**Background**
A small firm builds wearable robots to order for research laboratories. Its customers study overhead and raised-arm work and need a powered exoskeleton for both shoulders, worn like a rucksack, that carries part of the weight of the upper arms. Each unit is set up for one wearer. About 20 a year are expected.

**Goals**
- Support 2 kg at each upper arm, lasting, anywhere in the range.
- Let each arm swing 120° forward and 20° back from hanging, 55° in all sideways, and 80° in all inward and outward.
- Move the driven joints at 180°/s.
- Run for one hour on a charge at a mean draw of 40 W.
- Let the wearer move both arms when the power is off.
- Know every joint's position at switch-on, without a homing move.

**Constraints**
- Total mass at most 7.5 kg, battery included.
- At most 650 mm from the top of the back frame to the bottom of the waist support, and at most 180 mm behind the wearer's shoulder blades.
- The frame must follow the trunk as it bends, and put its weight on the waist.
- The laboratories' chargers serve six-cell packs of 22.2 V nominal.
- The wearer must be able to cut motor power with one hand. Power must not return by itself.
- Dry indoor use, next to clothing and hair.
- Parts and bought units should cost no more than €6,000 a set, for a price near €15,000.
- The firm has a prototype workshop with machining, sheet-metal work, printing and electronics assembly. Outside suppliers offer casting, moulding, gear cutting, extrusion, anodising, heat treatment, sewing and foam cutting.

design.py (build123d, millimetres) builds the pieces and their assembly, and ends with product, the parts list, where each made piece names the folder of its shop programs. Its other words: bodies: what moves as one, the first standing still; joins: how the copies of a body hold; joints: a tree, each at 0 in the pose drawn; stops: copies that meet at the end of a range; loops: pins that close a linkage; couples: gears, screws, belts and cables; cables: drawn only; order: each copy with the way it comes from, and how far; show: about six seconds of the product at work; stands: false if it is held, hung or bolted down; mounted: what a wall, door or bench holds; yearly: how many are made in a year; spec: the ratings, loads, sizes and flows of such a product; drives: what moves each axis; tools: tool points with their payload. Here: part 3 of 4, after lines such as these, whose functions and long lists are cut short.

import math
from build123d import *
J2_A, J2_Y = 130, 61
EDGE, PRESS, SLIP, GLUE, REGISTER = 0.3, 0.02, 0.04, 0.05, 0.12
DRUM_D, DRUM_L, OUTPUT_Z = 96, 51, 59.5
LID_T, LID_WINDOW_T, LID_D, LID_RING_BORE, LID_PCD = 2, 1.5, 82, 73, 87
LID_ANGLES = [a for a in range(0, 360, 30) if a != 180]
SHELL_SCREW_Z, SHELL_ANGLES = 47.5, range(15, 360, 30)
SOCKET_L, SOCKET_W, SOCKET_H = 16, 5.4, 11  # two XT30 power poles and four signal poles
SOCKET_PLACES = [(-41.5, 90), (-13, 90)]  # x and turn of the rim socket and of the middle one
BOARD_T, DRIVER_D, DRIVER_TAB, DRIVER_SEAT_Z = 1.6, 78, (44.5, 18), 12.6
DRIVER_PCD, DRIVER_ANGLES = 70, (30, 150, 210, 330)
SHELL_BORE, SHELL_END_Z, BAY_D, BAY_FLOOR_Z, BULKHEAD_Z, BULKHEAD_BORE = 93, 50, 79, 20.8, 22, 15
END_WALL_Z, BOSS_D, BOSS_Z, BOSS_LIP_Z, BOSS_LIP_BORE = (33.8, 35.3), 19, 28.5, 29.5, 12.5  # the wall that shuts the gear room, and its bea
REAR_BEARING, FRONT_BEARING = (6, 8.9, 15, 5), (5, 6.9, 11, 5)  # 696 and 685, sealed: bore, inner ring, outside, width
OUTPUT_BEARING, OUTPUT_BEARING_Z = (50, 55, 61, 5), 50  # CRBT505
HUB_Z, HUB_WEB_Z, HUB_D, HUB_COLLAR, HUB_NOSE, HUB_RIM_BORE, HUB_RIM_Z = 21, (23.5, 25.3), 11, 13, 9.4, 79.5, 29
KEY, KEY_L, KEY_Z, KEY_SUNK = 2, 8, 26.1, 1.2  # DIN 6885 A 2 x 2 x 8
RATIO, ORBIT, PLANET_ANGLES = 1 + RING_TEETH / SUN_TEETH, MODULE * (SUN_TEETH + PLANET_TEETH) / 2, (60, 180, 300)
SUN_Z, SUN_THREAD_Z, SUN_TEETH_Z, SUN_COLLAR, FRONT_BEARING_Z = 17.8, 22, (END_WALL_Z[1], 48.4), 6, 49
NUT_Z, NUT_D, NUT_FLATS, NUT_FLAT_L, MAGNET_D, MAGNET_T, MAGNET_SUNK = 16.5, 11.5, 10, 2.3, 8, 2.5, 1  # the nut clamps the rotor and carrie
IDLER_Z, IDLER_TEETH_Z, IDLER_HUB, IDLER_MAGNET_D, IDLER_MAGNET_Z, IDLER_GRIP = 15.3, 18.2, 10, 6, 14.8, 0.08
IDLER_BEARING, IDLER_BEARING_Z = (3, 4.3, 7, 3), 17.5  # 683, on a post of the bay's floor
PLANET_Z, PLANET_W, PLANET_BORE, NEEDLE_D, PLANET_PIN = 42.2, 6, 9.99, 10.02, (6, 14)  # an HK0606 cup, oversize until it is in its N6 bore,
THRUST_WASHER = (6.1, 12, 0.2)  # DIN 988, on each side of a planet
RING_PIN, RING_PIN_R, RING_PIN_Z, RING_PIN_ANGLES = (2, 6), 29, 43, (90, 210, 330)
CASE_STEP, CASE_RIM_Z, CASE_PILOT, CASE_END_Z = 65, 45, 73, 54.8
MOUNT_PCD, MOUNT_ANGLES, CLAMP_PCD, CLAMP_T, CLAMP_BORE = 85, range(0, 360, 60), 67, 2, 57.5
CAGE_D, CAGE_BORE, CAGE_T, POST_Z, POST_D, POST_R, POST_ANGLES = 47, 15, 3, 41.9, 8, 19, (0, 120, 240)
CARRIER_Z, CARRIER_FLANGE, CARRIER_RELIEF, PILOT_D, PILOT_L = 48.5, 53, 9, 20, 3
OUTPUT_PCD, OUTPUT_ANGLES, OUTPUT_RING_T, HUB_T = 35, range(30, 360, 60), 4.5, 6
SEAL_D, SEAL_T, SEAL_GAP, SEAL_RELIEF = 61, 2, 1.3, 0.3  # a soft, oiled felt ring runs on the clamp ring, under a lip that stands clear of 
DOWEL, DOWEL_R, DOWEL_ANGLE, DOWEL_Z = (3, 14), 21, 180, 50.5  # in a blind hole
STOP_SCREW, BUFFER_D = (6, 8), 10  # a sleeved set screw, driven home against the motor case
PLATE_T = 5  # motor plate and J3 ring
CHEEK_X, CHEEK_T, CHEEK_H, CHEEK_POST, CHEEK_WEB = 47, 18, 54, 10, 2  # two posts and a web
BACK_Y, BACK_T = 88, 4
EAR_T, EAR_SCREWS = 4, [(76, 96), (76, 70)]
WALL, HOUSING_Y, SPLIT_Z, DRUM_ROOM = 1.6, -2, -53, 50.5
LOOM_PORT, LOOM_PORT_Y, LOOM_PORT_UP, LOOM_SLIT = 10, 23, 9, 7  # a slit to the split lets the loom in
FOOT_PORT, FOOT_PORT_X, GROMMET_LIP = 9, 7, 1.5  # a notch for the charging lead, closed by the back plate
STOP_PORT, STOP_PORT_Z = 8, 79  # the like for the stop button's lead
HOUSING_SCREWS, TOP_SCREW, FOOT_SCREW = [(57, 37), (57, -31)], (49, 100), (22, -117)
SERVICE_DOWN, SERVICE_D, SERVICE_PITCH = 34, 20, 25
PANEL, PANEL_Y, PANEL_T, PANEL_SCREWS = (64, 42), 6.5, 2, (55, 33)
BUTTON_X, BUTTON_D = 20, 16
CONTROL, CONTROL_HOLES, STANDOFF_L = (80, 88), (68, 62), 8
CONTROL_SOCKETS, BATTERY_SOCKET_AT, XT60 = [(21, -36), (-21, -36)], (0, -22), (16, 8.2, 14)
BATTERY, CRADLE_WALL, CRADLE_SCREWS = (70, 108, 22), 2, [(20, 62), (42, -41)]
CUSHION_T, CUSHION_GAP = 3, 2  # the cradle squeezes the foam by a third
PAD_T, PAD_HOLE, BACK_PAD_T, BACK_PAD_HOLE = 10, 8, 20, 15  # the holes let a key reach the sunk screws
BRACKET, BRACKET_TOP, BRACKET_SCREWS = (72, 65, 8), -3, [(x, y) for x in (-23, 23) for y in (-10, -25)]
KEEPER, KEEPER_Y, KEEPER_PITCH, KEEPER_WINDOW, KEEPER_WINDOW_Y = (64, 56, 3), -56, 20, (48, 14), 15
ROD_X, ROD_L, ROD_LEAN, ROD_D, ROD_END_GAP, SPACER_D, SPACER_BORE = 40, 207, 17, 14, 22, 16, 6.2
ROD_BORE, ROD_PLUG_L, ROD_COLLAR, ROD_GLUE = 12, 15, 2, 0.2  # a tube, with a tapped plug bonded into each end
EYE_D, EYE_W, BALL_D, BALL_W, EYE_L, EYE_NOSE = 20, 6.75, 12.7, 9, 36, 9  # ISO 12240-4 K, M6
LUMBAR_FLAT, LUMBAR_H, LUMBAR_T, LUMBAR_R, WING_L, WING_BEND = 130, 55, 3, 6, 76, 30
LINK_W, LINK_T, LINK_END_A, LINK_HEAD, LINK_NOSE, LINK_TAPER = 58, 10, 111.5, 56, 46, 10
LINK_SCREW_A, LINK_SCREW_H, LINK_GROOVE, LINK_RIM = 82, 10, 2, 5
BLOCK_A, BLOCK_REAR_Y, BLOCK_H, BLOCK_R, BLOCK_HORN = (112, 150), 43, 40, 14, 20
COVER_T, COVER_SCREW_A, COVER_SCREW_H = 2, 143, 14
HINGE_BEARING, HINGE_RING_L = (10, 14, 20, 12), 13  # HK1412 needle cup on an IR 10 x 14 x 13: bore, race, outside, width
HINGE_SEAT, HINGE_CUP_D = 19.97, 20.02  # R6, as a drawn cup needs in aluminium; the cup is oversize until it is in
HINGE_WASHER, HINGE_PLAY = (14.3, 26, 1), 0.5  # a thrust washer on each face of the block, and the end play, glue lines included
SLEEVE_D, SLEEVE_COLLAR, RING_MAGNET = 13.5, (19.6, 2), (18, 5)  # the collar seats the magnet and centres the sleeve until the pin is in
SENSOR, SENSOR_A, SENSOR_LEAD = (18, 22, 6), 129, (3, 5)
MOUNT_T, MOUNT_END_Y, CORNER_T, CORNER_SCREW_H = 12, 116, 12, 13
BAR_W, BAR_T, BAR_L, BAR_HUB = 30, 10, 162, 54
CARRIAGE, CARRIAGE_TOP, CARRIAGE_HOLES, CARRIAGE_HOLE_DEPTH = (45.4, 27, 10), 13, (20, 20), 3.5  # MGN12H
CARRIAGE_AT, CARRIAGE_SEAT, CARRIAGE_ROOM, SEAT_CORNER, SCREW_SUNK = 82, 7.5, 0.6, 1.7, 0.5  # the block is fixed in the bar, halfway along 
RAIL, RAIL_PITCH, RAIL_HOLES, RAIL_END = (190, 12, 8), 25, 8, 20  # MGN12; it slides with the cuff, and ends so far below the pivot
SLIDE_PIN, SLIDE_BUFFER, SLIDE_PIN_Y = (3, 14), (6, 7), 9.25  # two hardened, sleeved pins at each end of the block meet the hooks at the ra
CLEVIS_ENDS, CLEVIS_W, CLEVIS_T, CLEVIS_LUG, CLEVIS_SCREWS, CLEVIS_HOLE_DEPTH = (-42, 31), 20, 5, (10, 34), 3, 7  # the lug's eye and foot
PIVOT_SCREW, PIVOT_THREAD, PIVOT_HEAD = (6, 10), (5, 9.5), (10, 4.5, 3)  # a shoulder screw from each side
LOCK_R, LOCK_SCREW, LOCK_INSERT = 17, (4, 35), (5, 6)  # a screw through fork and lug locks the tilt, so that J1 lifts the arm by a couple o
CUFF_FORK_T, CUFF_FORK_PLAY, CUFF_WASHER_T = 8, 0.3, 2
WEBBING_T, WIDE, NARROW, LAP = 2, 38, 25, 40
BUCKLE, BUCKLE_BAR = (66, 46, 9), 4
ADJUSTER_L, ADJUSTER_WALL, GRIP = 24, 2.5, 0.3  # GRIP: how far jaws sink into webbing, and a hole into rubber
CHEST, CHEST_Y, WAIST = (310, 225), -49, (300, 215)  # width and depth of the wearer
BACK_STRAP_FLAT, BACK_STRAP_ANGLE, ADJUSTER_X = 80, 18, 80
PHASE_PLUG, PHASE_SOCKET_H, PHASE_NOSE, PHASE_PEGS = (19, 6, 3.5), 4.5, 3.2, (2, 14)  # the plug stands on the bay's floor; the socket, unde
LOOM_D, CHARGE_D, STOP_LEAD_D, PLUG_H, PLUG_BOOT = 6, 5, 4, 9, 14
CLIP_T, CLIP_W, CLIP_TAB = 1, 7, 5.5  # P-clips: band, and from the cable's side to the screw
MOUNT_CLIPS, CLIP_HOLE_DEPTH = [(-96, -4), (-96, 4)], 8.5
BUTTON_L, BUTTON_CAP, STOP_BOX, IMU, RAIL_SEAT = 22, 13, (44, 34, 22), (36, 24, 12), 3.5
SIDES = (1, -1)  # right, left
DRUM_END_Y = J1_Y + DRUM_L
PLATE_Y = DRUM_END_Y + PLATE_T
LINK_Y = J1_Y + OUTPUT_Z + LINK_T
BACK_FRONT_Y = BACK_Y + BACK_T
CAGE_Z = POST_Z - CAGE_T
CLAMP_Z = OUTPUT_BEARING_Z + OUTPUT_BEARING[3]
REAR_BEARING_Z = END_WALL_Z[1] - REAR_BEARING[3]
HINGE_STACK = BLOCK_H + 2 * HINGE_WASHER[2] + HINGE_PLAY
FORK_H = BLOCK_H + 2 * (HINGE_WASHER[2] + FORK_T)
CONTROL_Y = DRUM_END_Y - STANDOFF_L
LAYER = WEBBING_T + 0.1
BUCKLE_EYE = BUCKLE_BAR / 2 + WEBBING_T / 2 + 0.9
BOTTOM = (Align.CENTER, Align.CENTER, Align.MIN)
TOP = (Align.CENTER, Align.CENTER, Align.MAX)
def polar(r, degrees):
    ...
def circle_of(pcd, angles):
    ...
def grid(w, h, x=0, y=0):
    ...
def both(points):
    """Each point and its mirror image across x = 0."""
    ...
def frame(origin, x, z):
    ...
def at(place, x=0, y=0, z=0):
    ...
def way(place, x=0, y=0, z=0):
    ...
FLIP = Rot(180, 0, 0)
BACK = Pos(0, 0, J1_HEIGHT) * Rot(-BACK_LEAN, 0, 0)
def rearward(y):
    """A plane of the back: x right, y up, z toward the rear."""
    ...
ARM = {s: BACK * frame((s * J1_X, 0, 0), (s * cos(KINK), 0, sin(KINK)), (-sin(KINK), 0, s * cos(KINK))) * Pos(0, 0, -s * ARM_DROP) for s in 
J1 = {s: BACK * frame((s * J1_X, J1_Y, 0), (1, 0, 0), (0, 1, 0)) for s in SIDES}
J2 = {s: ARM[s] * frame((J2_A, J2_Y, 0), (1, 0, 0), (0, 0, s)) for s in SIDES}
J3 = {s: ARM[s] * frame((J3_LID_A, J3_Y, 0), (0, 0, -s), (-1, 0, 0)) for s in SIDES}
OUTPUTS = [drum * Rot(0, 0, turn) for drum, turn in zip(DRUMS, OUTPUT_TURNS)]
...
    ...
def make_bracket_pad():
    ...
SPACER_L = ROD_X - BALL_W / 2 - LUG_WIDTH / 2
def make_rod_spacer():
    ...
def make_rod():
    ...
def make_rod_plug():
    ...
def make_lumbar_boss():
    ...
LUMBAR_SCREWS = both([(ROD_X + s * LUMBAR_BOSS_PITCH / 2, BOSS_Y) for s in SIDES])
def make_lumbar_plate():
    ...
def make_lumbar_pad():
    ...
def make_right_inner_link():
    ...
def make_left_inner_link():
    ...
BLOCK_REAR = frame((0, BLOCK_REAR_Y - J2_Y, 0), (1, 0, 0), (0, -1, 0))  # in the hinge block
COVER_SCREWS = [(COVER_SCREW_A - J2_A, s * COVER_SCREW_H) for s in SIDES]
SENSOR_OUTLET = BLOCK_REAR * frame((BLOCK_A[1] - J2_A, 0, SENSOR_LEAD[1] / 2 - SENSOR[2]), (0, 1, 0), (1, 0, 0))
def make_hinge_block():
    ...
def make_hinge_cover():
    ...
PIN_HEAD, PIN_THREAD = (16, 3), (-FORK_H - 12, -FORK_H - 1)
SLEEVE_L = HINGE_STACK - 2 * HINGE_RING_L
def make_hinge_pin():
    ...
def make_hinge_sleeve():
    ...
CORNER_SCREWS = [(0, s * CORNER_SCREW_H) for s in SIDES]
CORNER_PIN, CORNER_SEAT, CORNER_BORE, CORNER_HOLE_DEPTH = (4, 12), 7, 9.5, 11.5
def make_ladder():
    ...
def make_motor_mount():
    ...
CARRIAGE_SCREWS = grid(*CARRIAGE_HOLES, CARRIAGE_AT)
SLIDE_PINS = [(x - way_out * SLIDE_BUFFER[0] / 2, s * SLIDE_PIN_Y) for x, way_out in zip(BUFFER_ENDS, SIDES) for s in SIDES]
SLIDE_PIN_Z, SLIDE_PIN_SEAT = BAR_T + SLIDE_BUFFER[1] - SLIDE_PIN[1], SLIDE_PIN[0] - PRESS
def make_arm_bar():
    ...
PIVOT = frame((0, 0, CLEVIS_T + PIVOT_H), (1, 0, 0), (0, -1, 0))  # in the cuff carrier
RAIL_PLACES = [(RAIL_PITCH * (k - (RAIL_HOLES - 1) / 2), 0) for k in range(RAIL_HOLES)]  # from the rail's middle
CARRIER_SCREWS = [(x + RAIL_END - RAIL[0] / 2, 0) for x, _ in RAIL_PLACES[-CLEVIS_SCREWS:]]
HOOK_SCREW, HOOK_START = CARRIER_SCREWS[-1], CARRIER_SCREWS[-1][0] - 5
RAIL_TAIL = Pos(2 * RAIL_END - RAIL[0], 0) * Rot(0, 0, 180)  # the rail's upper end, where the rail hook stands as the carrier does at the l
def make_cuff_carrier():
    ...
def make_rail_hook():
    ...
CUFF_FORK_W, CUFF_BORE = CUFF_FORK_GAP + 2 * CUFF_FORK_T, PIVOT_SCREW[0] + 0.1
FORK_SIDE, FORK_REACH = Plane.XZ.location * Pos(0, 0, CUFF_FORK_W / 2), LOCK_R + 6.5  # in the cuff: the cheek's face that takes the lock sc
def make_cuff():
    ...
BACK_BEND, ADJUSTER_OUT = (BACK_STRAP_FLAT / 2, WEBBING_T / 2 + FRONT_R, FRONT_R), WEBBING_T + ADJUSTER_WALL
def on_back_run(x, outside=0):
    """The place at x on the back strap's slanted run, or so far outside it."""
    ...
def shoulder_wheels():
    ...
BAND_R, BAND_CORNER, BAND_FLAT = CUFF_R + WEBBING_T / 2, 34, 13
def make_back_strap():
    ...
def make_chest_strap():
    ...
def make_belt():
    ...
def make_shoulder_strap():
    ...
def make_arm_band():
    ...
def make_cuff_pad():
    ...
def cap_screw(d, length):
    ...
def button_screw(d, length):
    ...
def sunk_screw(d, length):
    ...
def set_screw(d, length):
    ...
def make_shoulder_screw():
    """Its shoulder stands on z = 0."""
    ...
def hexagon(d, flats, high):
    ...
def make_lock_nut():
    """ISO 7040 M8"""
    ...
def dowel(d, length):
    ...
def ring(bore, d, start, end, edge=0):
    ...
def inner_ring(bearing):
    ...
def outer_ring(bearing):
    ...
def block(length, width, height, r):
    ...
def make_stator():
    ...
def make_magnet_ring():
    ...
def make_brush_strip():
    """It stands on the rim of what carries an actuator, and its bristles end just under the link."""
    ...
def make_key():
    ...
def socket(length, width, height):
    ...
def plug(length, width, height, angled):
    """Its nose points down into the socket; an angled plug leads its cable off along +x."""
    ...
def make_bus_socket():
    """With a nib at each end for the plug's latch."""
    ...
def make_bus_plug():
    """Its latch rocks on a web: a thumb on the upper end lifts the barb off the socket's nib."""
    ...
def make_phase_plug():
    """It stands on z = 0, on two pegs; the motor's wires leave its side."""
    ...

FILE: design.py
def make_phase_socket():
    length, width, _ = PHASE_PLUG
    with BuildPart() as part:
        Box(length, width, PHASE_SOCKET_H, align=BOTTOM)
        with Locations((0, 0, PHASE_SOCKET_H)):
            Box(length - 1.6, width - 1.6, PHASE_NOSE, align=TOP, mode=Mode.SUBTRACT)
    return part.part


def make_button():
    """A 16 mm panel switch: bezel on z = 0, thread and body below the panel."""
    with BuildPart() as part:
        revolve(half_section(shoulders(-BUTTON_L, [(12, 5 - BUTTON_L), (BUTTON_D, 0), (BUTTON_D + 4, 7)], edge=1)), Axis.Z)
        with Locations((0, 0, 7)):
            Cylinder(BUTTON_CAP / 2, 3, align=TOP, mode=Mode.SUBTRACT)
    return part.part


def make_button_cap():
    with BuildPart() as part:
        revolve(half_section(shoulders(4, [(BUTTON_CAP, 9)], edge=1)), Axis.Z)
    return part.part


def make_service_socket():
    with BuildPart() as part:
        with BuildSketch():
            RectangleRounded(SERVICE_PITCH + 6, SERVICE_PITCH + 6, 3)
        extrude(amount=-3.5)
        revolve(half_section(shoulders(-14, [(SERVICE_D, WALL)])), Axis.Z)
        holes([(0, 0)], SERVICE_D - 3, -2, WALL)
        holes(grid(SERVICE_PITCH, SERVICE_PITCH), 2.5, -3.5, 0)
    return part.part


def make_stop_button():
    with BuildPart() as part:
        add(block(*STOP_BOX, 5))
        add(Pos(0, 0, -WEBBING_T / 2) * strap_loop(ADJUSTER_L, WEBBING_T))
        revolve(half_section(shoulders(STOP_BOX[2], [(14, STOP_BOX[2] + 6), (26, STOP_BOX[2] + 14)], edge=2.5)), Axis.Z)
    return part.part


def make_standoff():
    with BuildPart() as part:
        with BuildSketch():
            RegularPolygon(2.75, 6, major_radius=False)
        extrude(amount=STANDOFF_L)
        Cylinder(1.5, PLATE_T, align=TOP)
        holes([(0, 0)], 3, 2, STANDOFF_L)
    return part.part


def make_rod_end():
    """The eye lies round z, the shank runs along +x."""
    with BuildPart() as part:
        revolve(half_section(shoulders(-EYE_W / 2, [(EYE_D, EYE_W / 2)], edge=0.6)), Axis.Z)
        with Locations(frame((BALL_D / 2, 0, 0), (0, 1, 0), (1, 0, 0))):
            Cylinder(3, EYE_L - BALL_D / 2, align=BOTTOM)
        Sphere(BALL_D / 2 + 0.02, mode=Mode.SUBTRACT)
    return part.part


def make_rod_end_ball():
    with BuildPart() as part:
        Sphere(BALL_D / 2)
        Cylinder(BALL_D, BALL_W, mode=Mode.INTERSECT)
        holes([(0, 0)], 6, -BALL_W, BALL_W)
    return part.part


def make_rail():
    with BuildPart() as part:
        Box(*RAIL, align=BOTTOM)
        with Locations(*[(0, s * RAIL[1] / 2, RAIL[2] - 2) for s in SIDES]):
            Box(RAIL[0], 1.6, 1.4, mode=Mode.SUBTRACT)
        holes(RAIL_PLACES, 3.5, 0, RAIL[2])
        holes(RAIL_PLACES, 6, RAIL_SEAT, RAIL[2])
    return part.part


def make_carriage():
    with BuildPart() as part:
        Box(*CARRIAGE, align=TOP)
        with Locations((0, 0, RAIL[2] - CARRIAGE_TOP + 0.05)):
            Box(CARRIAGE[0], RAIL[1] + 0.1, RAIL[2], align=TOP, mode=Mode.SUBTRACT)
        with Locations(*[(0, s * (RAIL[1] / 2 + 0.05), RAIL[2] - 2 - CARRIAGE_TOP) for s in SIDES]):
            Box(CARRIAGE[0], 1.6, 1.3)
        holes(grid(*CARRIAGE_HOLES), 3, -CARRIAGE_HOLE_DEPTH, 0)
    return part.part


def make_buckle():
    with BuildPart() as part:
        with BuildSketch():
            RectangleRounded(*BUCKLE[:2], 3)
            with Locations(*both([(BUCKLE[0] / 2 - BUCKLE_BAR - 4, 0)])):
                RectangleRounded(8, WIDE + 2, 0.5, mode=Mode.SUBTRACT)
            with Locations(*[(0, s * BUCKLE[1] / 2) for s in SIDES]):
                SlotOverall(18, 8, mode=Mode.SUBTRACT)
        extrude(amount=BUCKLE_BAR / 2, both=True)
        with BuildSketch():
            RectangleRounded(BUCKLE[0] - 2 * BUCKLE_BAR - 18, BUCKLE[1] - 10, 3)
        extrude(amount=BUCKLE[2] / 2, both=True)
    return part.part


def wall_grommet(lead, hole):
    """For the housing's wall, whose outer face is z = 0."""
    d, t = hole + 2 * GROMMET_LIP, GROMMET_LIP
    with BuildPart() as part:
        revolve(half_section(shoulders(-WALL - t, [(d - 1, -WALL), (hole + GRIP, 0), (d, t)]), shoulders(-WALL - t, [(lead, t)], True)), Axis.Z)
    return part.part


def strap_loop(length, thickness):
    with BuildPart() as part:
        with BuildSketch(Plane.YZ):
            RectangleRounded(WIDE + 1 + 2 * ADJUSTER_WALL, thickness + 2 * ADJUSTER_WALL, 2)
            Rectangle(WIDE + 1, thickness - 2 * GRIP, mode=Mode.SUBTRACT)
        extrude(amount=length / 2, both=True)
    return part.part


def make_cable_tie():
    with BuildPart() as part:
        with BuildSketch():
            Circle(ROD_D / 2 + 1)
            with Locations((ROD_D / 2 + CHARGE_D / 2, 0)):
                Circle(CHARGE_D / 2 + 1)
                Circle(CHARGE_D / 2, mode=Mode.SUBTRACT)
            Circle(ROD_D / 2 - PRESS, mode=Mode.SUBTRACT)
            with Locations((ROD_D / 2, 0)):
                Rectangle(2, 2, mode=Mode.SUBTRACT)
        extrude(amount=1.8, both=True)
    return part.part


def clip_axis(lead):
    """Where a P-clip holds its cable, from its screw."""
    return 0, lead / 2 + CLIP_TAB, (lead - GRIP) / 2 + CLIP_T


def p_clip(lead, hole):
    """The screw at the origin draws its loop shut on the cable, which runs along x."""
    _, y, z = clip_axis(lead)
    with BuildPart() as part:
        with BuildSketch(Plane.YZ):
            with Locations((-CLIP_W / 2, 0)):
                Rectangle(y + CLIP_W / 2, 2 * CLIP_T, align=(Align.MIN, Align.MIN))
            with Locations((y, z)):
                Circle(z)
                Circle(z - CLIP_T, mode=Mode.SUBTRACT)
        extrude(amount=CLIP_W / 2, both=True)
        fillet(part.edges().filter_by(Axis.Z).group_by(Axis.Y)[0], CLIP_W / 2 - 0.5)
        holes([(0, 0)], hole, 0, 2 * CLIP_T)
    return part.part


# ---- Where the copies stand
def spots(places, points, z=0, down=False):
    """A place for each point of each frame; a screw whose shank points along the frame's +z stands there with down."""
    return [place * Pos(x, y, z) * (FLIP if down else Location()) for place in places for x, y in points]


def each(places):
    return [places[s] for s in SIDES]

MOTOR_PLATE_PLACE, BACK_PLATE_PLACE, CONTROL_PLACE = rearward(PLATE_Y), rearward(BACK_FRONT_Y), rearward(CONTROL_Y)
HINGE_REARS = [ARM[s] * Pos(J2_A, J2_Y, 0) * BLOCK_REAR for s in SIDES]
CORNERS = [LADDER[s] * CORNER for s in SIDES]
LINKS = [J1[1] * Pos(0, 0, OUTPUT_Z), J1[-1] * Pos(0, 0, OUTPUT_Z) * Rot(0, 0, 180)]
DRIVER_SOCKETS = [driver * Pos(x, 0, BOARD_T) * Rot(0, 0, turn) for driver in DRIVERS for x, turn in SOCKET_PLACES]
BUS_SOCKETS = DRIVER_SOCKETS + [CONTROL_PLACE * Pos(x, y, BOARD_T) for x, y in CONTROL_SOCKETS]
PLUG_TURNS = [0, 180, 180, 0, 180, 180, 0, 0, 0, 180]
BUS_PLUGS = [place * Pos(0, 0, SOCKET_H) * Rot(0, 0, turn) for place, turn in zip(BUS_SOCKETS, PLUG_TURNS)]
BATTERY_SOCKET = CONTROL_PLACE * Pos(*BATTERY_SOCKET_AT, BOARD_T)
BELT_SOCKET = LUMBAR * frame((ROD_X + 20, -2, LUMBAR_T + XT60[1] / 2), (1, 0, 0), (0, 1, 0))
PHASE_PLUGS = [case * PHASE_ROW * Pos(0, 0, BAY_FLOOR_Z) * FLIP for case in CASES]
KEEPER_PLACE = TONGUE * Pos(0, KEEPER_Y, -BRACKET[2] - WEBBING_T - KEEPER[2])
CHEST_HALVES = [CHEST_PLACE, CHEST_PLACE * Rot(0, 180, 0)]
PIVOT_SIDES = [SLIDER[s] * PIVOT * turn * Pos(0, 0, CLEVIS_W / 2) for s in SIDES for turn in (Location(), FLIP)]
LOCKS = [CUFF[s] * FORK_SIDE * Pos(LOCK_R, 0) for s in SIDES]
RAILS = [SLIDER[s] * Pos(RAIL_END - RAIL[0] / 2, 0) * FLIP for s in SIDES]
HINGE_ENDS = [J2[s] * turn for s in SIDES for turn in (Location(), FLIP)]
BUTTONS = spots([PANEL_PLACE], both([(-BUTTON_X, 0)]), PANEL_T)
BUCKLES = [place * frame((0, depth - BUCKLE_EYE, 0), (1, 0, 0), (0, 1, 0)) for place, depth in ((CHEST_PLACE, CHEST[1]), (BELT_PLACE, WAIST[1]))]
STOP_BUTTON = SHOULDER[1] * frame((shoulder_wheels()[-1][0] + 90, shoulder_wheels()[-1][1] + WEBBING_T / 2, 0), (1, 0, 0), (0, 1, 0))
IMUS = [LIMB[s] * frame((-BAND_FLAT / 2, -s * (BAND_R + WEBBING_T / 2), BAND_Z), (1, 0, 0), (0, -s, 0)) for s in SIDES]
CLIP_ANGLES = [120, 240, 120, 240]  # the lid screw beside each drum's loom
LID_CLIPS = [case * frame((*polar(LID_PCD / 2, a), 0), (0, 1, 0), (0, 0, -1)) for case, a in zip(CASES, CLIP_ANGLES)]
COVER_CLIPS = [rear * Pos(*COVER_SCREWS[1 - i], COVER_T) * Rot(0, 0, 180 * i) for i, rear in enumerate(HINGE_REARS)]
MOUNT_LOOM_CLIPS, LEAD_CLIPS = ([MOUNT[s] * Pos(*MOUNT_CLIPS[n], MOUNT_T) * Rot(0, 0, 180 * (1 - n)) for s, n in zip(SIDES, sides)] for sides in ((0, 1), (1, 0)))
EAR_CLIP = rearward(BACK_Y) * Pos(*EAR_SCREWS[0], EAR_T) * Rot(0, 0, -90)
TIES = [ROD[1] * Pos(0, 0, -z) for z in (60, 140)]
LAP_START, _, LAP_HEADING = run(*shoulder_wheels()[:2])
ADJUSTERS = [SHOULDER[s] * Pos(*LAP_START) * Rot(0, 0, LAP_HEADING) * frame((LAP / 2, math.copysign(LAYER / 2, shoulder_wheels()[2][2]), 0), (1, 0, 0), (0, 1, 0)) for s in SIDES]
CHEST_ADJUSTERS = [half * Pos(*on_back_run(ADJUSTER_X, ADJUSTER_OUT)) * Rot(0, 0, BACK_STRAP_ANGLE) * frame((0, 0, 0), (1, 0, 0), (0, 1, 0)) for half in CHEST_HALVES]
EYES = each(UPPER_EYE) + each(LOWER_EYE)
BOSSES = [LOWER_EYE[s] * Pos(0, 0, -BALL_W / 2) * Rot(0, 0, -90) for s in SIDES]

if __name__ == "__main__":
    drum_shell, motor_case, ring_gear, sun_shaft, planet = make_drum_shell(), make_motor_case(), make_ring_gear(), make_sun_shaft(), make_planet()
    rotor_hub, carrier, cage_plate, output_ring, clamp_ring = make_rotor_hub(), make_carrier(), make_cage_plate(), make_output_ring(), make_clamp_ring()
    lid_ring, lid, driver_board, stator, magnet_ring, key = make_lid_ring(), make_lid(), make_driver_board(), make_stator(), make_magnet_ring(), make_key()
    magnet_nut, idler_gear, wire_duct, felt_seal, phase_plug, phase_socket = make_magnet_nut(), make_idler_gear(), make_wire_duct(), make_felt_seal(), make_phase_plug(), make_phase_socket()
    cheek, ear, rod_spacer, rod, rod_plug, lumbar_boss = make_cheek(), make_ear(), make_rod_spacer(), make_rod(), make_rod_plug(), make_lumbar_boss()
    hinge_block, hinge_cover, hinge_pin, hinge_sleeve = make_hinge_block(), make_hinge_cover(), make_hinge_pin(), make_hinge_sleeve()
    ladder, motor_mount, arm_bar, cuff_carrier, rail_hook, cuff = make_ladder(), make_motor_mount(), make_arm_bar(), make_cuff_carrier(), make_rail_hook(), make_cuff()
    belt, chest_strap, shoulder_strap, arm_band, cuff_pad, buckle = make_belt(), make_chest_strap(), make_shoulder_strap(), make_arm_band(), make_cuff_pad(), make_buckle()
    rod_end, rod_end_ball, rail, carriage, standoff = make_rod_end(), make_rod_end_ball(), make_rail(), make_carriage(), make_standoff()
    button, button_cap, loom_clip, lead_clip, imu, hinge_sensor = make_button(), make_button_cap(), p_clip(LOOM_D, 3.2), p_clip(SENSOR_LEAD[0], 3.2), block(*IMU, 3), block(*SENSOR, 3.2)
    bus_socket, bus_plug, brush_strip = make_bus_socket(), make_bus_plug(), make_brush_strip()
    supply_socket, supply_plug = socket(*XT60), plug(*XT60, False)
    rear_inner, rear_outer, front_inner, front_outer = (shape(b) for b in (REAR_BEARING, FRONT_BEARING) for shape in (inner_ring, outer_ring))
    output_inner, output_outer, idler_inner, idler_outer = (shape(b) for b in (OUTPUT_BEARING, IDLER_BEARING) for shape in (inner_ring, outer_ring))
    hinge_inner, hinge_cup = ring(*HINGE_BEARING[:2], -HINGE_RING_L, 0, EDGE), ring(HINGE_BEARING[1] + SLIP, HINGE_CUP_D, -HINGE_BEARING[3], 0, EDGE)
    hinge_thrust_washer, idler_magnet, lock_insert = ring(*HINGE_WASHER[:2], 0, HINGE_WASHER[2]), dowel(IDLER_MAGNET_D, MAGNET_T), ring(LOCK_SCREW[0], LOCK_INSERT[0], -LOCK_INSERT[1], 0)
    needle_cup, wave_washer = ring(PLANET_PIN[0] + SLIP, NEEDLE_D, 0, PLANET_W, EDGE), ring(BOSS_LIP_BORE, REAR_BEARING[2] - 0.2, BOSS_LIP_Z, REAR_BEARING_Z)
    encoder_magnet, hinge_magnet = dowel(MAGNET_D, MAGNET_T), ring(SLEEVE_D, RING_MAGNET[0], -RING_MAGNET[1] / 2, RING_MAGNET[1] / 2)
    buffer, slide_buffer, insert = ring(STOP_SCREW[0], BUFFER_D, PLATE_T, STOP_SCREW[1]), ring(SLIDE_PIN[0], SLIDE_BUFFER[0], 0, SLIDE_BUFFER[1]), ring(3, 4, -4, 0)
    thrust_washer, pivot_screw, stop_screw, lock_screw = ring(*THRUST_WASHER[:2], 0, THRUST_WASHER[2]), make_shoulder_screw(), set_screw(*STOP_SCREW), cap_screw(*LOCK_SCREW)
    planet_pin, ring_pin, output_dowel, slide_pin, corner_pin = (dowel(*size) for size in (PLANET_PIN, RING_PIN, DOWEL, SLIDE_PIN, CORNER_PIN))
    button_25x6, button_25x8, button_3x6, button_3x8 = button_screw(2.5, 6), button_screw(2.5, 8), button_screw(3, 6), button_screw(3, 8)
    button_4x8, button_4x12, button_5x16 = button_screw(4, 8), button_screw(4, 12), button_screw(5, 16)
    cap_3x8, cap_4x12, cap_4x16, cap_5x16, cap_6x20, cap_6x40 = cap_screw(3, 8), cap_screw(4, 12), cap_screw(4, 16), cap_screw(5, 16), cap_screw(6, 20), cap_screw(6, 40)
    sunk_3x8, sunk_3x10, sunk_4x12, jam_nut, lock_nut = sunk_screw(3, 8), sunk_screw(3, 10), sunk_screw(4, 12), hexagon(6, 10, 3), make_lock_nut()
    hinge_washer, grommet, friction_washer = ring(8.4, 16, 0, 1.6), ring(*SENSOR_LEAD, SENSOR_A + SENSOR[0] / 2 + 0.5 - BLOCK_A[1], 2), ring(PIVOT_SCREW[0], PIVOT_HEAD[0], PIVOT_SCREW[1] - CUFF_WASHER_T, PIVOT_SCREW[1])
    loom_grommet, cable_tie, adjuster, chest_adjuster = wall_grommet(LOOM_D, LOOM_PORT), make_cable_tie(), strap_loop(ADJUSTER_L, WEBBING_T + LAYER), strap_loop(ADJUSTER_L, WEBBING_T)
    origin = [(0, 0)]

    assembly = Compound(children=[
        BACK_PLATE_PLACE * make_back_plate(),  # Back plate-1
        MOTOR_PLATE_PLACE * make_motor_plate(),  # Motor plate-1
        *[BACK * frame((s * CHEEK_X, (PLATE_Y + BACK_Y) / 2, 0), (0, 1, 0), (1, 0, 0)) * cheek for s in SIDES],  # Cheek
        *[p * cap_4x12 for p in spots([MOTOR_PLATE_PLACE], CHEEK_SCREWS, PLATE_T)],  # Cheek screw
        *[p * sunk_4x12 for p in spots([BACK_PLATE_PLACE], CHEEK_SCREWS, 0, True)],  # Back plate screw
        *[p * ear for p in (rearward(BACK_Y), rearward(BACK_Y - EAR_T) * Rot(0, 180, 0))],  # Ear
        *[p * button_4x8 for p in spots([rearward(BACK_Y)], both(EAR_SCREWS)[1:], EAR_T)],  # Ear screw
        EAR_CLIP * p_clip(STOP_LEAD_D, 4.3),  # Stop lead clip-1
        EAR_CLIP * Pos(0, 0, 2 * CLIP_T) * button_screw(4, 10),  # Ear clip screw-1
        rearward(BACK_FRONT_Y + BACK_PAD_T) * make_back_pad(),  # Back pad-1
        PACK * make_battery_cushion(),  # Battery cushion-1
        PACK * Pos(0, 0, CUSHION_GAP) * block(*BATTERY, 3),  # Battery-1
        PACK * make_battery_cradle(),  # Battery cradle-1
        *[p * button_3x8 for p in spots([PACK], both(CRADLE_SCREWS), 4)],  # Cradle screw
        *[p * standoff for p in spots([MOTOR_PLATE_PLACE], grid(*CONTROL_HOLES), PLATE_T)],  # Standoff
        CONTROL_PLACE * make_control_board(),  # Control board-1
        *[p * button_3x6 for p in spots([CONTROL_PLACE], grid(*CONTROL_HOLES), BOARD_T)],  # Control board screw
        BATTERY_SOCKET * supply_socket,  # Supply socket-1
        BELT_SOCKET * supply_socket,  # Parking socket-1
        *[p * Pos(0, 0, XT60[2]) * supply_plug for p in (BATTERY_SOCKET, BELT_SOCKET)],  # Supply plug
        BACK * make_housing_shell(),  # Housing shell-1
        *[BACK * p * loom_grommet for p in LOOM_PORTS],  # Loom grommet
        BACK * STOP_OUTLET * wall_grommet(STOP_LEAD_D, STOP_PORT),  # Stop lead grommet-1
        BACK * make_lower_cover(),  # Lower cover-1
        BACK * FOOT * wall_grommet(CHARGE_D, FOOT_PORT),  # Charging lead grommet-1
        *[p * cap_3x8 for p in spots([rearward(DRUM_END_Y)], both(HOUSING_SCREWS), 3) + spots([rearward(BACK_Y)], both([TOP_SCREW, FOOT_SCREW]), 4)],  # Housing screw
        PANEL_PLACE * make_button_panel(),  # Button panel-1
        *[p * insert for p in spots([PANEL_PLACE], PANEL_HOLES)],  # Insert
        *[p * button_3x6 for p in spots([PANEL_PLACE], PANEL_HOLES, PANEL_T)],  # Panel screw
        BUTTONS[0] * button,  # Power switch-1
        BUTTONS[0] * button_cap,  # Power switch cap-1
        BUTTONS[1] * button,  # Mode switch-1
        BUTTONS[1] * button_cap,  # Mode switch cap-1
        *[p * hexagon(BUTTON_D, 19, 3) for p in spots(BUTTONS, origin, -PANEL_T, True)],  # Switch nut
        BACK * SERVICE * Pos(0, 0, -WALL) * make_service_socket(),  # Service socket-1
        *[p * button_25x6 for p in spots([BACK * SERVICE], grid(SERVICE_PITCH, SERVICE_PITCH))],  # Service socket screw
        STOP_BUTTON * make_stop_button(),  # Emergency stop button-1

        *[p * drum_shell for p in CASES],  # Drum shell
        *[p * motor_case for p in CASES],  # Motor case
        *[p * radial(a, DRUM_D / 2) * button_25x6 for p in CASES for a in SHELL_ANGLES],  # Shell screw
        *[p * stator for p in CASES],  # Stator
        *[p * wire_duct for p in DUCTS],  # Wire duct
        *[p * phase_plug for p in PHASE_PLUGS],  # Phase plug
        *[p * PHASE_ROW * Pos(0, 0, DRIVER_SEAT_Z) * phase_socket for p in CASES],  # Phase socket
        *[p * ring_gear for p in CASES],  # Ring gear
        *[p * ring_pin for p in spots(CASES, circle_of(2 * RING_PIN_R, RING_PIN_ANGLES), RING_PIN_Z)],  # Ring gear pin
        *[p * output_outer for p in spots(CASES, origin, OUTPUT_BEARING_Z)],  # Output bearing outer ring
        *[p * output_inner for p in spots(CASES, origin, OUTPUT_BEARING_Z)],  # Output bearing inner ring
        *[p * clamp_ring for p in spots(CASES, origin, CLAMP_Z)],  # Clamp ring
        *[p * button_25x6 for p in spots(CASES, CLAMP_SCREWS, CLAMP_Z + CLAMP_T)],  # Clamp ring screw
        *[p * carrier for p in OUTPUTS],  # Carrier
        *[p * planet_pin for p in spots(OUTPUTS, circle_of(2 * ORBIT, PLANET_ANGLES), CASE_END_Z - PLANET_PIN[1])],  # Planet pin
        *[p * planet for p in PLANETS],  # Planet gear
        *[p * needle_cup for p in PLANETS],  # Needle bearing
        *[p * thrust_washer for p in spots(OUTPUTS, circle_of(2 * ORBIT, PLANET_ANGLES), CARRIER_Z - THRUST_WASHER[2])],  # Front thrust washer
        *[p * thrust_washer for p in spots(OUTPUTS, circle_of(2 * ORBIT, PLANET_ANGLES), POST_Z)],  # Rear thrust washer
        *[p * cage_plate for p in spots(OUTPUTS, origin, CAGE_Z)],  # Cage plate
        *[p * sunk_3x8 for p in spots(OUTPUTS, circle_of(2 * POST_R, POST_ANGLES), CAGE_Z, True)],  # Cage screw
        *[p * output_dowel for p in spots(OUTPUTS, [polar(DOWEL_R, DOWEL_ANGLE)], DOWEL_Z)],  # Output dowel
        *[p * output_ring for p in spots(OUTPUTS, origin, CLAMP_Z)],  # Output ring
        *[p * felt_seal for p in spots(OUTPUTS, origin, CLAMP_Z + CLAMP_T + SEAL_GAP - SEAL_T)],  # Felt seal
        *[p * cap_4x16 for p in spots(OUTPUTS, circle_of(OUTPUT_PCD, OUTPUT_ANGLES), OUTPUT_Z + HUB_T)],  # Output screw
        *[p * sun_shaft for p in ROTORS],  # Sun gear shaft
        *[p * frame((REAR_BEARING[0] / 2 - KEY_SUNK, 0, KEY_Z), (0, 0, 1), (1, 0, 0)) * key for p in ROTORS],  # Key
        *[p * rotor_hub for p in ROTORS],  # Rotor hub
        *[p * magnet_ring for p in ROTORS],  # Rotor
        *[p * magnet_nut for p in ROTORS],  # Magnet nut
        *[p * encoder_magnet for p in spots(ROTORS, origin, NUT_Z + MAGNET_SUNK - MAGNET_T)],  # Encoder magnet
        *[p * idler_gear for p in IDLERS],  # Idler gear
        *[p * idler_magnet for p in spots(IDLERS, origin, IDLER_MAGNET_Z)],  # Idler magnet
        *[p * idler_outer for p in spots(IDLERS, origin, IDLER_BEARING_Z)],  # Idler bearing outer ring
        *[p * idler_inner for p in spots(IDLERS, origin, IDLER_BEARING_Z)],  # Idler bearing inner ring
        *[p * rear_inner for p in spots(CASES, origin, REAR_BEARING_Z)],  # Rear bearing inner ring
        *[p * rear_outer for p in spots(CASES, origin, REAR_BEARING_Z)],  # Rear bearing outer ring
        *[p * wave_washer for p in CASES],  # Wave washer
        *[p * front_inner for p in spots(CASES, origin, FRONT_BEARING_Z)],  # Front bearing inner ring
        *[p * front_outer for p in spots(CASES, origin, FRONT_BEARING_Z)],  # Front bearing outer ring
        *[p * driver_board for p in DRIVERS],  # Driver board
        *[p * button_25x6 for p in spots(DRIVERS, circle_of(DRIVER_PCD, DRIVER_ANGLES), BOARD_T)],  # Driver screw
        *[p * bus_socket for p in BUS_SOCKETS],  # Bus socket
        *[p * bus_plug for p in BUS_PLUGS],  # Bus plug
        *[p * lid for p in spots(CASES, origin, LID_T)],  # Lid window
        *[p * lid_ring for p in CASES],  # Lid ring
        *[p * button_25x6 for case, clip in zip(CASES, CLIP_ANGLES) for p in spots([case], circle_of(LID_PCD, [a for a in LID_ANGLES if a != clip]), 0, True)],  # Lid screw
        *[p * loom_clip for p in LID_CLIPS],  # Lid clip
        *[p * button_25x8 for p in spots(LID_CLIPS, origin, 2 * CLIP_T)],  # Lid clip screw
        *[p * sunk_3x10 for p in spots(CASES, circle_of(MOUNT_PCD, MOUNT_ANGLES), DRUM_L + PLATE_T)],  # Mount screw
        *[p * stop_screw for p in spots(STOPS, origin, STOP_SCREW[1])],  # Stop screw
        *[p * buffer for p in STOPS],  # Stop buffer
        *[p * brush_strip for p in BRUSHES],  # Brush strip

        LINKS[0] * make_right_inner_link(),  # Right inner link-1
        LINKS[1] * make_left_inner_link(),  # Left inner link-1
        *[ARM[s] * Pos(J2_A, J2_Y, 0) * hinge_block for s in SIDES],  # Hinge block
        *[ARM[s] * frame((LINK_SCREW_A, LINK_Y - LINK_T, h * LINK_SCREW_H), (1, 0, 0), (0, -1, 0)) * button_5x16 for s in SIDES for h in SIDES],  # Hinge block screw
        *[p * hinge_sensor for p in spots(HINGE_REARS, [(SENSOR_A - J2_A, 0)], -SENSOR[2])],  # Hinge encoder
        *[ARM[s] * Pos(J2_A, J2_Y, 0) * SENSOR_OUTLET * grommet for s in SIDES],  # Grommet
        *[p * hinge_cover for p in HINGE_REARS],  # Hinge cover
        *[rear * Pos(*point, COVER_T) * button_3x6 for rear, point in zip(HINGE_REARS, COVER_SCREWS)],  # Hinge cover screw
        *[p * loom_clip for p in COVER_CLIPS + MOUNT_LOOM_CLIPS],  # Loom clip
        *[p * lead_clip for p in LEAD_CLIPS],  # Encoder lead clip
        *[p * button_3x8 for p in spots(COVER_CLIPS + MOUNT_LOOM_CLIPS + LEAD_CLIPS, origin, 2 * CLIP_T)],  # Clip screw
        *[p * hinge_cup for p in spots(HINGE_ENDS, origin, BLOCK_H / 2)],  # Hinge bearing outer ring
        *[p * hinge_inner for p in spots(HINGE_ENDS, origin, HINGE_STACK / 2)],  # Hinge bearing inner ring
        *[p * hinge_thrust_washer for p in spots(HINGE_ENDS, origin, BLOCK_H / 2)],  # Hinge thrust washer
        *[p * hinge_sleeve for p in spots(each(J2), origin, -SLEEVE_L / 2)],  # Hinge sleeve
        *[p * hinge_magnet for p in each(J2)],  # Hinge magnet
        *[p * hinge_pin for p in spots(each(J2), origin, FORK_H / 2)],  # Hinge pin
        *[p * hinge_washer for p in spots(each(J2), origin, -FORK_H / 2, True)],  # Hinge washer
        *[p * lock_nut for p in spots(each(J2), origin, -FORK_H / 2 - 1.6, True)],  # Hinge nut
        *[p * ladder for p in each(LADDER)],  # Ladder link
        *[p * corner_pin for p in spots(CORNERS, origin, -CORNER_PIN[1] / 2)],  # Corner dowel
        *[p * cap_5x16 for p in spots(CORNERS, CORNER_SCREWS, CORNER_SEAT)],  # Corner screw
        *[p * motor_mount for p in each(MOUNT)],  # Motor mount
        *[p * arm_bar for p in each(BAR)],  # Arm bar
        *[p * carriage for p in spots(each(BAR), [(CARRIAGE_AT, 0)], CARRIAGE_SEAT, True)],  # Rail block
        *[p * sunk_3x10 for p in spots(each(BAR), CARRIAGE_SCREWS, SCREW_SUNK, True)],  # Rail block screw
        *[p * slide_pin for p in spots(each(BAR), SLIDE_PINS, SLIDE_PIN_Z)],  # Slide stop pin
        *[p * slide_buffer for p in spots(each(BAR), SLIDE_PINS, BAR_T)],  # Slide buffer
        *[p * rail for p in RAILS],  # Rail
        *[p * cuff_carrier for p in each(SLIDER)],  # Cuff carrier
        *[p * cap_3x8 for p in spots(each(SLIDER), CARRIER_SCREWS, -RAIL_SEAT, True)],  # Cuff carrier screw
        *[p * RAIL_TAIL * rail_hook for p in each(SLIDER)],  # Rail hook
        *[p * cap_3x8 for p in spots([p * RAIL_TAIL for p in each(SLIDER)], [HOOK_SCREW], -RAIL_SEAT, True)],  # Rail hook screw
        *[p * pivot_screw for p in PIVOT_SIDES],  # Cuff screw
        *[p * friction_washer for p in PIVOT_SIDES],  # Friction washer
        *[p * cuff for p in each(CUFF)],  # Cuff
        *[p * lock_insert for p in spots(LOCKS, origin, -CUFF_FORK_W, True)],  # Tilt lock insert
        *[p * lock_screw for p in LOCKS],  # Tilt lock screw
        *[p * cuff_pad for p in each(LIMB)],  # Cuff pad
        *[p * Pos(0, 0, s * BAND_Z) * arm_band for p in each(LIMB) for s in SIDES],  # Arm band
        *[p * imu for p in IMUS],  # Arm sensor

        TONGUE * make_lower_bracket(),  # Lower bracket-1
        *[p * button_4x12 for p in spots([TONGUE], BRACKET_SCREWS, BACK_T)],  # Bracket screw
        KEEPER_PLACE * make_strap_keeper(),  # Strap keeper-1
        *[p * sunk_3x10 for p in spots([KEEPER_PLACE], both([(KEEPER_PITCH / 2, 0)]), 0, True)],  # Keeper screw
        KEEPER_PLACE * Pos(0, 0, -PAD_T) * make_bracket_pad(),  # Bracket pad-1

        *[p * rod_spacer for p in spots(each(UPPER_EYE), origin, -BALL_W / 2 - SPACER_L)],  # Rod spacer
        *[p * cap_6x40 for p in spots(each(UPPER_EYE), origin, BALL_W / 2)],  # Upper eye bolt
        *[p * cap_6x20 for p in spots(each(LOWER_EYE), origin, BALL_W / 2)],  # Lower eye bolt
        *[p * rod_end for p in EYES],  # Rod end
        *[p * rod_end_ball for p in EYES],  # Rod end ball
        *[p * frame((ROD_END_GAP, 0, 0), (0, 1, 0), (-1, 0, 0)) * jam_nut for p in EYES],  # Jam nut
        *[p * rod for p in spots(each(ROD), origin, ROD_END_GAP + ROD_COLLAR - ROD_L)],  # Support rod
        *[p * frame((ROD_END_GAP + ROD_COLLAR, 0, 0), (0, 1, 0), (-1, 0, 0)) * rod_plug for p in EYES],  # Rod plug
        *[p * cable_tie for p in TIES],  # Cable tie
        *[p * lumbar_boss for p in BOSSES],  # Lumbar boss
        LUMBAR * make_lumbar_plate(),  # Lumbar plate-1
        *[p * sunk_3x10 for p in spots([LUMBAR], LUMBAR_SCREWS, 0, True)],  # Lumbar screw
        LUMBAR * Pos(0, 0, -PAD_T) * make_lumbar_pad(),  # Lumbar pad-1
        *[p * belt for p in (BELT_PLACE, BELT_PLACE * Rot(0, 180, 0))],  # Belt
        CHEST_PLACE * make_back_strap(),  # Back strap-1
        *[p * chest_strap for p in CHEST_HALVES],  # Chest strap
        *[p * buckle for p in BUCKLES],  # Buckle
        *[p * shoulder_strap for p in each(SHOULDER)],  # Shoulder strap
        *[p * adjuster for p in ADJUSTERS],  # Strap adjuster
        *[p * chest_adjuster for p in CHEST_ADJUSTERS],  # Chest adjuster
    ])

# ---- The product
def named(piece, k=0, count=1):
    """The names of the k-th set of count copies of a piece."""
    return [f"{piece}-{k * count + i + 1}" for i in range(count)]


def one(piece, k=0):
    return f"{piece}-{k + 1}"


def set_of(k, *pieces):
    """The k-th copy of each piece, or the k-th set of a (piece, count)."""
    return [name for piece in pieces for name in (named(piece, k) if isinstance(piece, str) else named(piece[0], k, piece[1]))]


def made(name, material, finish, **more):
    return {name: {"folder": name.lower().replace(" ", "_"), "material": material, "finish": finish, **more}}


def thread(male, d, start, end):
    return {"male": male, "d": d, "pitch": {2.5: 0.45, 3: 0.5, 5: 0.8, 6: 1, 8: 1.25, 16: 1}[d], "from": list(start), "to": list(end)}


AL, AL_STRONG, AL_SHEET, GEAR_STEEL = "aluminium 6061-T6", "aluminium 7075-T6", "aluminium 5052-H32", "case-hardening steel 16MnCr5"
RING_STEEL, PIN_STEEL = "alloy steel 42CrMo4", "stainless steel 303"
SILVER, BLACK, GREY, BLACK_PLASTIC, BLACK_CLOTH = "aluminium", "#45443f anodised aluminium", "#6f6d72 anodised aluminium", "black plastic", "#2a2828 fabric"
ROD_GREY = "#8a898c anodised aluminium"
MOTOR = "frameless outrunner BLDC motor 78 x 11, 24 V, 1.65 N m rated, 4.1 N m peak, 650 rpm, with a thermistor in its winding"
ROD_END = "male rod end ISO 12240-4 K M6, maintenance-free"
GUIDE = "profile rail MGN12, 190 long, with MGN12H block"
CROSSED = "crossed roller bearing CRBT505 50 x 61 x 5"
SWITCHES = {"Power": "16 mm latching push button switch 24 V 3 A", "Mode": "16 mm momentary push button switch 24 V 3 A"}
# Screws go in with medium thread lock, but for those that touch the lids or the boards. The hinge nut, which clamps aluminium, is tightened to 6 N m.
SCREWS = {"ISO7380 M2.5x6": ["Shell screw", "Clamp ring screw", "Driver screw", "Lid screw", "Service socket screw"], "ISO7380 M2.5x8": ["Lid clip screw"],
          "ISO7380 M3x6": ["Control board screw", "Panel screw", "Hinge cover screw"], "ISO7380 M3x8": ["Cradle screw", "Clip screw"],
          "ISO7380 M4x8": ["Ear screw"], "ISO7380 M4x10": ["Ear clip screw"], "ISO7380 M4x12": ["Bracket screw"], "ISO7380 M5x16": ["Hinge block screw"],
          "ISO4762 M3x8": ["Housing screw", "Cuff carrier screw", "Rail hook screw"], "ISO4762 M4x12": ["Cheek screw"], "ISO4762 M4x16": ["Output screw"], "ISO4762 M4x35": ["Tilt lock screw"],
          "ISO4762 M5x16": ["Corner screw"], "ISO4762 M6x20": ["Lower eye bolt"], "ISO4762 M6x40": ["Upper eye bolt"], "ISO4026 M6x8": ["Stop screw"],
          "ISO10642 M3x8": ["Cage screw"], "ISO10642 M3x10": ["Rail block screw", "Keeper screw", "Lumbar screw"], "ISO10642 M4x12": ["Back plate screw"]}
BRIGHT = ("Shell screw", "Lid screw", "Lid clip screw", "Service socket screw", "Upper eye bolt", "Lower eye bolt", "Panel screw")
DOWELS = {"Ring gear pin": RING_PIN, "Output dowel": DOWEL, "Corner dowel": CORNER_PIN}
P_CLIPS = {"Lid clip": LOOM_D, "Loom clip": LOOM_D, "Encoder lead clip": SENSOR_LEAD[0], "Stop lead clip": STOP_LEAD_D}

PIECES = {
    **made("Back plate", AL, BLACK), **made("Motor plate", AL_STRONG, BLACK), **made("Cheek", AL, BLACK), **made("Ear", AL, BLACK),
    **made("Housing shell", "PA12", "#b3adab plastic"), **made("Lower cover", "PA12", "#dde4e9 plastic"), **made("Button panel", AL, BLACK),
    **made("Battery cradle", "PA12", BLACK_PLASTIC), **made("Control board", "FR4", "#128a1e plastic"), **made("Driver board", "FR4", "#0f9a18 plastic"),
    **made("Drum shell", AL, SILVER), **made("Motor case", AL_STRONG, SILVER), **made("Clamp ring", AL_STRONG, SILVER), **made("Lid ring", AL, SILVER), **made("Lid window", "PC", "clear"),
    **made("Ring gear", RING_STEEL, "steel"), **made("Planet gear", GEAR_STEEL, "steel"),
    **made("Sun gear shaft", GEAR_STEEL, "steel", threads=[thread(True, REAR_BEARING[0], (0, 0, SUN_Z), (0, 0, SUN_THREAD_Z))]),
    **made("Magnet nut", PIN_STEEL, "stainless steel", threads=[thread(False, REAR_BEARING[0], (0, 0, HUB_Z), (0, 0, NUT_Z + MAGNET_SUNK))]),
    **made("Idler gear", "acetal (POM)", "white plastic"), **made("Wire duct", "PA12", BLACK_PLASTIC), **made("Felt seal", "felt", "grey felt"),
    **made("Carrier", AL_STRONG, SILVER), **made("Cage plate", AL_STRONG, SILVER), **made("Output ring", AL_STRONG, SILVER), **made("Rotor hub", AL_STRONG, SILVER),
    **made("Right inner link", AL_STRONG, BLACK), **made("Left inner link", AL_STRONG, BLACK), **made("Hinge block", AL_STRONG, SILVER), **made("Hinge cover", AL, "#e4e4e2 anodised aluminium"),
    **made("Hinge pin", AL_STRONG, SILVER, threads=[thread(True, 8, *[(0, 0, z) for z in PIN_THREAD])]), **made("Hinge sleeve", AL, SILVER),
    **made("Ladder link", AL_STRONG, GREY), **made("Motor mount", AL_STRONG, GREY), **made("Arm bar", AL_STRONG, "#5d5654 anodised aluminium"),
    **made("Cuff carrier", AL_STRONG, GREY), **made("Rail hook", AL, GREY), **made("Cuff", "PA12", "#7d7f8b plastic"),
    **made("Lower bracket", AL, BLACK), **made("Strap keeper", AL, BLACK), **made("Rod spacer", AL, SILVER), **made("Support rod", AL, ROD_GREY),
    **made("Rod plug", AL_STRONG, ROD_GREY, threads=[thread(False, 6, (0, 0, ROD_COLLAR), (0, 0, -ROD_PLUG_L))]), **made("Lumbar boss", AL, SILVER), **made("Lumbar plate", AL_SHEET, "#e3ecef anodised aluminium"),
    **made("Back pad", "foam", "black foam"), **made("Bracket pad", "foam", "black foam"), **made("Lumbar pad", "foam", "black foam"), **made("Cuff pad", "foam", "grey foam"), **made("Battery cushion", "foam", "black foam"),
    **made("Belt", "fabric", BLACK_CLOTH), **made("Back strap", "fabric", BLACK_CLOTH), **made("Chest strap", "fabric", BLACK_CLOTH), **made("Shoulder strap", "fabric", "#4a4646 fabric"), **made("Arm band", "fabric", BLACK_CLOTH),
    **{name: {"bought": size, **({"finish": "stainless steel"} if name in BRIGHT else {})} for size, names in SCREWS.items() for name in names},
    **{name: {"bought": f"ISO2338 {d}x{length}"} for name, (d, length) in DOWELS.items()},
    "Mount screw": {"bought": "ISO10642 M3x10 12.9 zinc flake", "finish": "zinc flake steel"},  # tightened to 1.5 N m
    "Planet pin": {"bought": "hardened dowel pin ISO 8734 6 h6 x 14, 60 HRC", "material": "bearing steel 100Cr6", "finish": "steel"},
    "Slide stop pin": {"bought": "hardened dowel pin ISO 8734 3 h6 x 14, 60 HRC", "material": "bearing steel 100Cr6", "finish": "steel"},
    **{f"{name} bearing {part} ring": {"bought": f"BEARING {size}"} for name, size in (("Rear", 696), ("Front", 685), ("Idler", 683)) for part in ("inner", "outer")},
    **{f"Hinge bearing {part} ring": {"bought": "drawn cup needle roller bearing HK1412 with inner ring IR 10 x 14 x 13, static rating 8.5 kN", "material": "steel", "finish": "steel", "grams": grams}
       for part, grams in (("inner", 7.4), ("outer", 10.5))},
    "Hinge thrust washer": {"bought": "steel-backed PTFE thrust washer 14 x 26 x 1", "material": "steel", "finish": "steel"},
    "Output bearing inner ring": {"bought": CROSSED, "material": "steel", "finish": "steel", "grams": 14},
    "Output bearing outer ring": {"bought": CROSSED, "material": "steel", "finish": "steel", "grams": 18},
    "Needle bearing": {"bought": "drawn cup needle roller bearing HK0606 6 x 10 x 6", "material": "steel", "finish": "steel", "grams": 1.5},
    "Wave washer": {"bought": "wave spring washer for 15 mm bearings, free height 1.5", "material": "spring steel", "finish": "steel", "grams": 0.2, "flexible": True},
    **{f"{name} thrust washer": {"bought": "hardened shim ring DIN 988 6 x 12 x 0.2", "material": "spring steel", "finish": "steel"} for name in ("Front", "Rear")},
    **{f"Phase {half}": {"bought": f"blind-mate {kind} {half}, 3 power and 2 signal poles, floating contacts, 15 A", "material": "PA6", "finish": BLACK_PLASTIC, "grams": 1.3} for half, kind in (("plug", "cable"), ("socket", "board"))},
    "Stator": {"bought": MOTOR, "material": "steel", "finish": "copper", "grams": 135},
    "Rotor": {"bought": MOTOR, "material": "steel", "finish": "steel", "grams": 82},
    "Key": {"bought": "parallel key DIN 6885 A 2 x 2 x 8", "material": "steel", "finish": "steel"},
    "Encoder magnet": {"bought": "diametral encoder magnet 8 x 2.5", "material": "steel", "finish": "chrome", "grams": 0.9},
    "Idler magnet": {"bought": "diametral encoder magnet 6 x 2.5", "material": "steel", "finish": "chrome", "grams": 0.5},
    "Hinge magnet": {"bought": "diametral ring magnet 18 x 13.5 x 5", "material": "steel", "finish": "chrome", "grams": 4},
    "Hinge encoder": {"bought": "off-axis magnetic angle encoder module, CAN with 120 ohm termination, 24 V 0.3 W", "material": "ABS", "finish": BLACK_PLASTIC, "grams": 6},
    "Hinge washer": {"bought": "ISO7089 M8"}, "Hinge nut": {"bought": "ISO7040 M8"}, "Jam nut": {"bought": "ISO4035 M6"}, "Insert": {"bought": "INSERT M3x4"}, "Tilt lock insert": {"bought": "INSERT M4x6"},
    "Grommet": {"bought": "rubber sleeve grommet 3 x 5", "material": "rubber", "finish": "black rubber"},
    "Friction washer": {"bought": "rubber washer 6 x 10 x 2", "material": "rubber", "finish": "black rubber"},
    "Cuff screw": {"bought": "socket shoulder screw 6 x 10, M5", "material": "steel", "finish": "blackened steel", "threads": [thread(True, PIVOT_THREAD[0], (0, 0, 0), (0, 0, -PIVOT_THREAD[1]))]},
    "Stop buffer": {"bought": "polyurethane buffer sleeve 6 x 10 x 3, 90 Shore A", "material": "rubber", "finish": "black rubber"},
    "Slide buffer": {"bought": "polyurethane buffer sleeve 3 x 6 x 7, 90 Shore A", "material": "rubber", "finish": "black rubber"},
    "Brush strip": {"bought": "self-adhesive nylon bristle tape, 2 thick, 8.4 high, 171 long", "material": "PA6", "finish": BLACK_PLASTIC, "grams": 2},
    "Rail": {"bought": GUIDE, "material": "steel", "finish": "steel", "grams": 123},
    "Rail block": {"bought": GUIDE, "material": "steel", "finish": "steel", "grams": 54, "threads": [thread(False, 3, (x, y, 0), (x, y, -CARRIAGE_HOLE_DEPTH)) for x, y in grid(*CARRIAGE_HOLES)]},
    "Rod end": {"bought": ROD_END, "material": "steel", "finish": "zinc steel", "grams": 16, "threads": [thread(True, 6, (EYE_L, 0, 0), (EYE_L - 22, 0, 0))]},
    "Rod end ball": {"bought": ROD_END, "material": "steel", "finish": "chrome", "grams": 5},
    "Standoff": {"bought": "hexagon standoff M3 x 8, male and female", "material": "brass", "finish": "brass", "threads": [thread(True, 3, (0, 0, 0), (0, 0, -PLATE_T)), thread(False, 3, (0, 0, STANDOFF_L), (0, 0, 2))]},
    "Battery": {"bought": "lithium polymer battery pack 6S 22.2 V 2.2 Ah with protection board (BMS), thermistor and a fused charging lead, 108 x 70 x 22", "material": "ABS", "finish": "#20242c plastic", "grams": 325},
    "Bus socket": {"bought": "latching board socket, 2 power poles of XT30 size and 4 signal poles, keyed, 15 A, 30 A peak", "material": "PA6", "finish": BLACK_PLASTIC, "grams": 2},
    "Bus plug": {"bought": "latching angled cable plug, 2 power poles of XT30 size and 4 signal poles, keyed, 15 A, 30 A peak", "material": "PA6", "finish": BLACK_PLASTIC, "grams": 4},
    "Supply socket": {"bought": "XT60 socket, keyed, 30 A, 60 A peak", "material": "PA6", "finish": "#f2cf1d plastic", "grams": 4},
    "Parking socket": {"bought": "XT60 blanking cap", "material": "PA6", "finish": "#f2cf1d plastic", "grams": 2},
    "Supply plug": {"bought": "XT60 cable plug, keyed, 30 A, 60 A peak", "material": "PA6", "finish": "#f2cf1d plastic", "grams": 4},
    "Service socket": {"bought": "flanged circular socket, 20 mm, 4 poles, for CAN", "material": "ABS", "finish": "#2c3338 plastic", "grams": 14,
                       "threads": [thread(False, 2.5, (x, y, 0), (x, y, -3.5)) for x, y in grid(SERVICE_PITCH, SERVICE_PITCH)]},
    **{f"{name} switch": {"bought": unit, "material": "stainless steel", "finish": "stainless steel", "grams": 12, "threads": [thread(True, BUTTON_D, (0, 0, 0), (0, 0, -12))]} for name, unit in SWITCHES.items()},
    "Switch nut": {"bought": "panel nut M16 x 1", "material": "stainless steel", "finish": "stainless steel", "threads": [thread(False, BUTTON_D, (0, 0, 0), (0, 0, 3))]},
    "Power switch cap": {"bought": SWITCHES["Power"], "material": "ABS", "finish": "#0d6b4a plastic", "grams": 1},
    "Mode switch cap": {"bought": SWITCHES["Mode"], "material": "ABS", "finish": BLACK_PLASTIC, "grams": 1},
    "Emergency stop button": {"bought": "latching emergency stop switch in a box with a strap clip, two normally closed contacts, 24 V 3 A", "material": "ABS", "finish": "#c0281e plastic", "grams": 35},
    "Arm sensor": {"bought": "wireless inertial sensor with its own cell", "material": "ABS", "finish": "#d9d6d8 plastic", "grams": 12},
    "Buckle": {"bought": "dual adjustable side-release buckle for 38 mm webbing", "material": "acetal (POM)", "finish": BLACK_PLASTIC, "grams": 20},
    "Strap adjuster": {"bought": "cam buckle for 38 mm webbing", "material": "acetal (POM)", "finish": BLACK_PLASTIC, "grams": 6},
    "Chest adjuster": {"bought": "cam buckle with a sewing bar, for 38 mm webbing", "material": "acetal (POM)", "finish": BLACK_PLASTIC, "grams": 6},
    "Loom grommet": {"bought": "split rubber strain relief grommet for a 6 mm cable and a 10 mm hole", "material": "rubber", "finish": "black rubber"},
    "Charging lead grommet": {"bought": "split rubber strain relief grommet for a 5 mm cable and a 9 mm hole", "material": "rubber", "finish": "black rubber"},
    "Stop lead grommet": {"bought": "split rubber strain relief grommet for a 4 mm cable and an 8 mm hole", "material": "rubber", "finish": "black rubber"},
    "Cable tie": {"bought": "cable tie 3.6 mm", "material": "PA6", "finish": BLACK_PLASTIC, "flexible": True},
    **{name: {"bought": f"screwed P-clip that grips a {lead} mm cable", "material": "PA6", "finish": BLACK_PLASTIC} for name, lead in P_CLIPS.items()},
}

HANDS = ("right", "left")
AXES = [f"{hand} {axis}" for axis in ("abduction", "flexion") for hand in HANDS]  # in the order of the drums
CASE_BODIES, OUTPUT_BODIES = ["back", "back", "right ladder", "left ladder"], [f"{hand} {link}" for link in ("inner link", "arm bar") for hand in HANDS]
RAISES = [way(J1[1], z=-1), way(J1[-1], z=1), way(J3[1], z=-1), way(J3[-1], z=1)]
CASE_PARTS = ["Drum shell", "Motor case", ("Shell screw", 12), "Stator", "Ring gear", ("Ring gear pin", 3), "Output bearing outer ring", "Clamp ring", ("Clamp ring screw", 6),
              "Rear bearing outer ring", "Wave washer", "Driver board", ("Driver screw", 4), ("Bus socket", 2), ("Bus plug", 2), "Lid window", "Lid ring", ("Lid screw", 10),
              "Lid clip", "Lid clip screw", ("Mount screw", 6), ("Stop screw", 2), ("Stop buffer", 2), "Brush strip", "Wire duct", "Phase plug", "Phase socket", "Idler bearing inner ring"]
OUTPUT_PARTS = ["Carrier", "Output bearing inner ring", ("Planet pin", 3), "Cage plate", ("Cage screw", 3), "Output dowel", "Output ring", ("Output screw", 6), "Front bearing outer ring",
                ("Front thrust washer", 3), ("Rear thrust washer", 3), "Felt seal"]
ROTOR_PARTS = ["Sun gear shaft", "Key", "Rotor hub", "Rotor", "Magnet nut", "Encoder magnet", "Rear bearing inner ring", "Front bearing inner ring"]
LOCK_TURNS = 40  # until the tilt lock screw has left the lug
bodies, joints, couples, joins, stops, drives, order = {"back": ["Back plate-1"]}, [], [], [], [], [], []


def join(how, first, *others):
    joins.extend([first, other, how] for other in others)


def hinge(name, on, moves, place, axis, **more):
    joints.append({"name": name, "type": "hinge", "on": on, "moves": moves, "at": at(place), "axis": axis, **more})
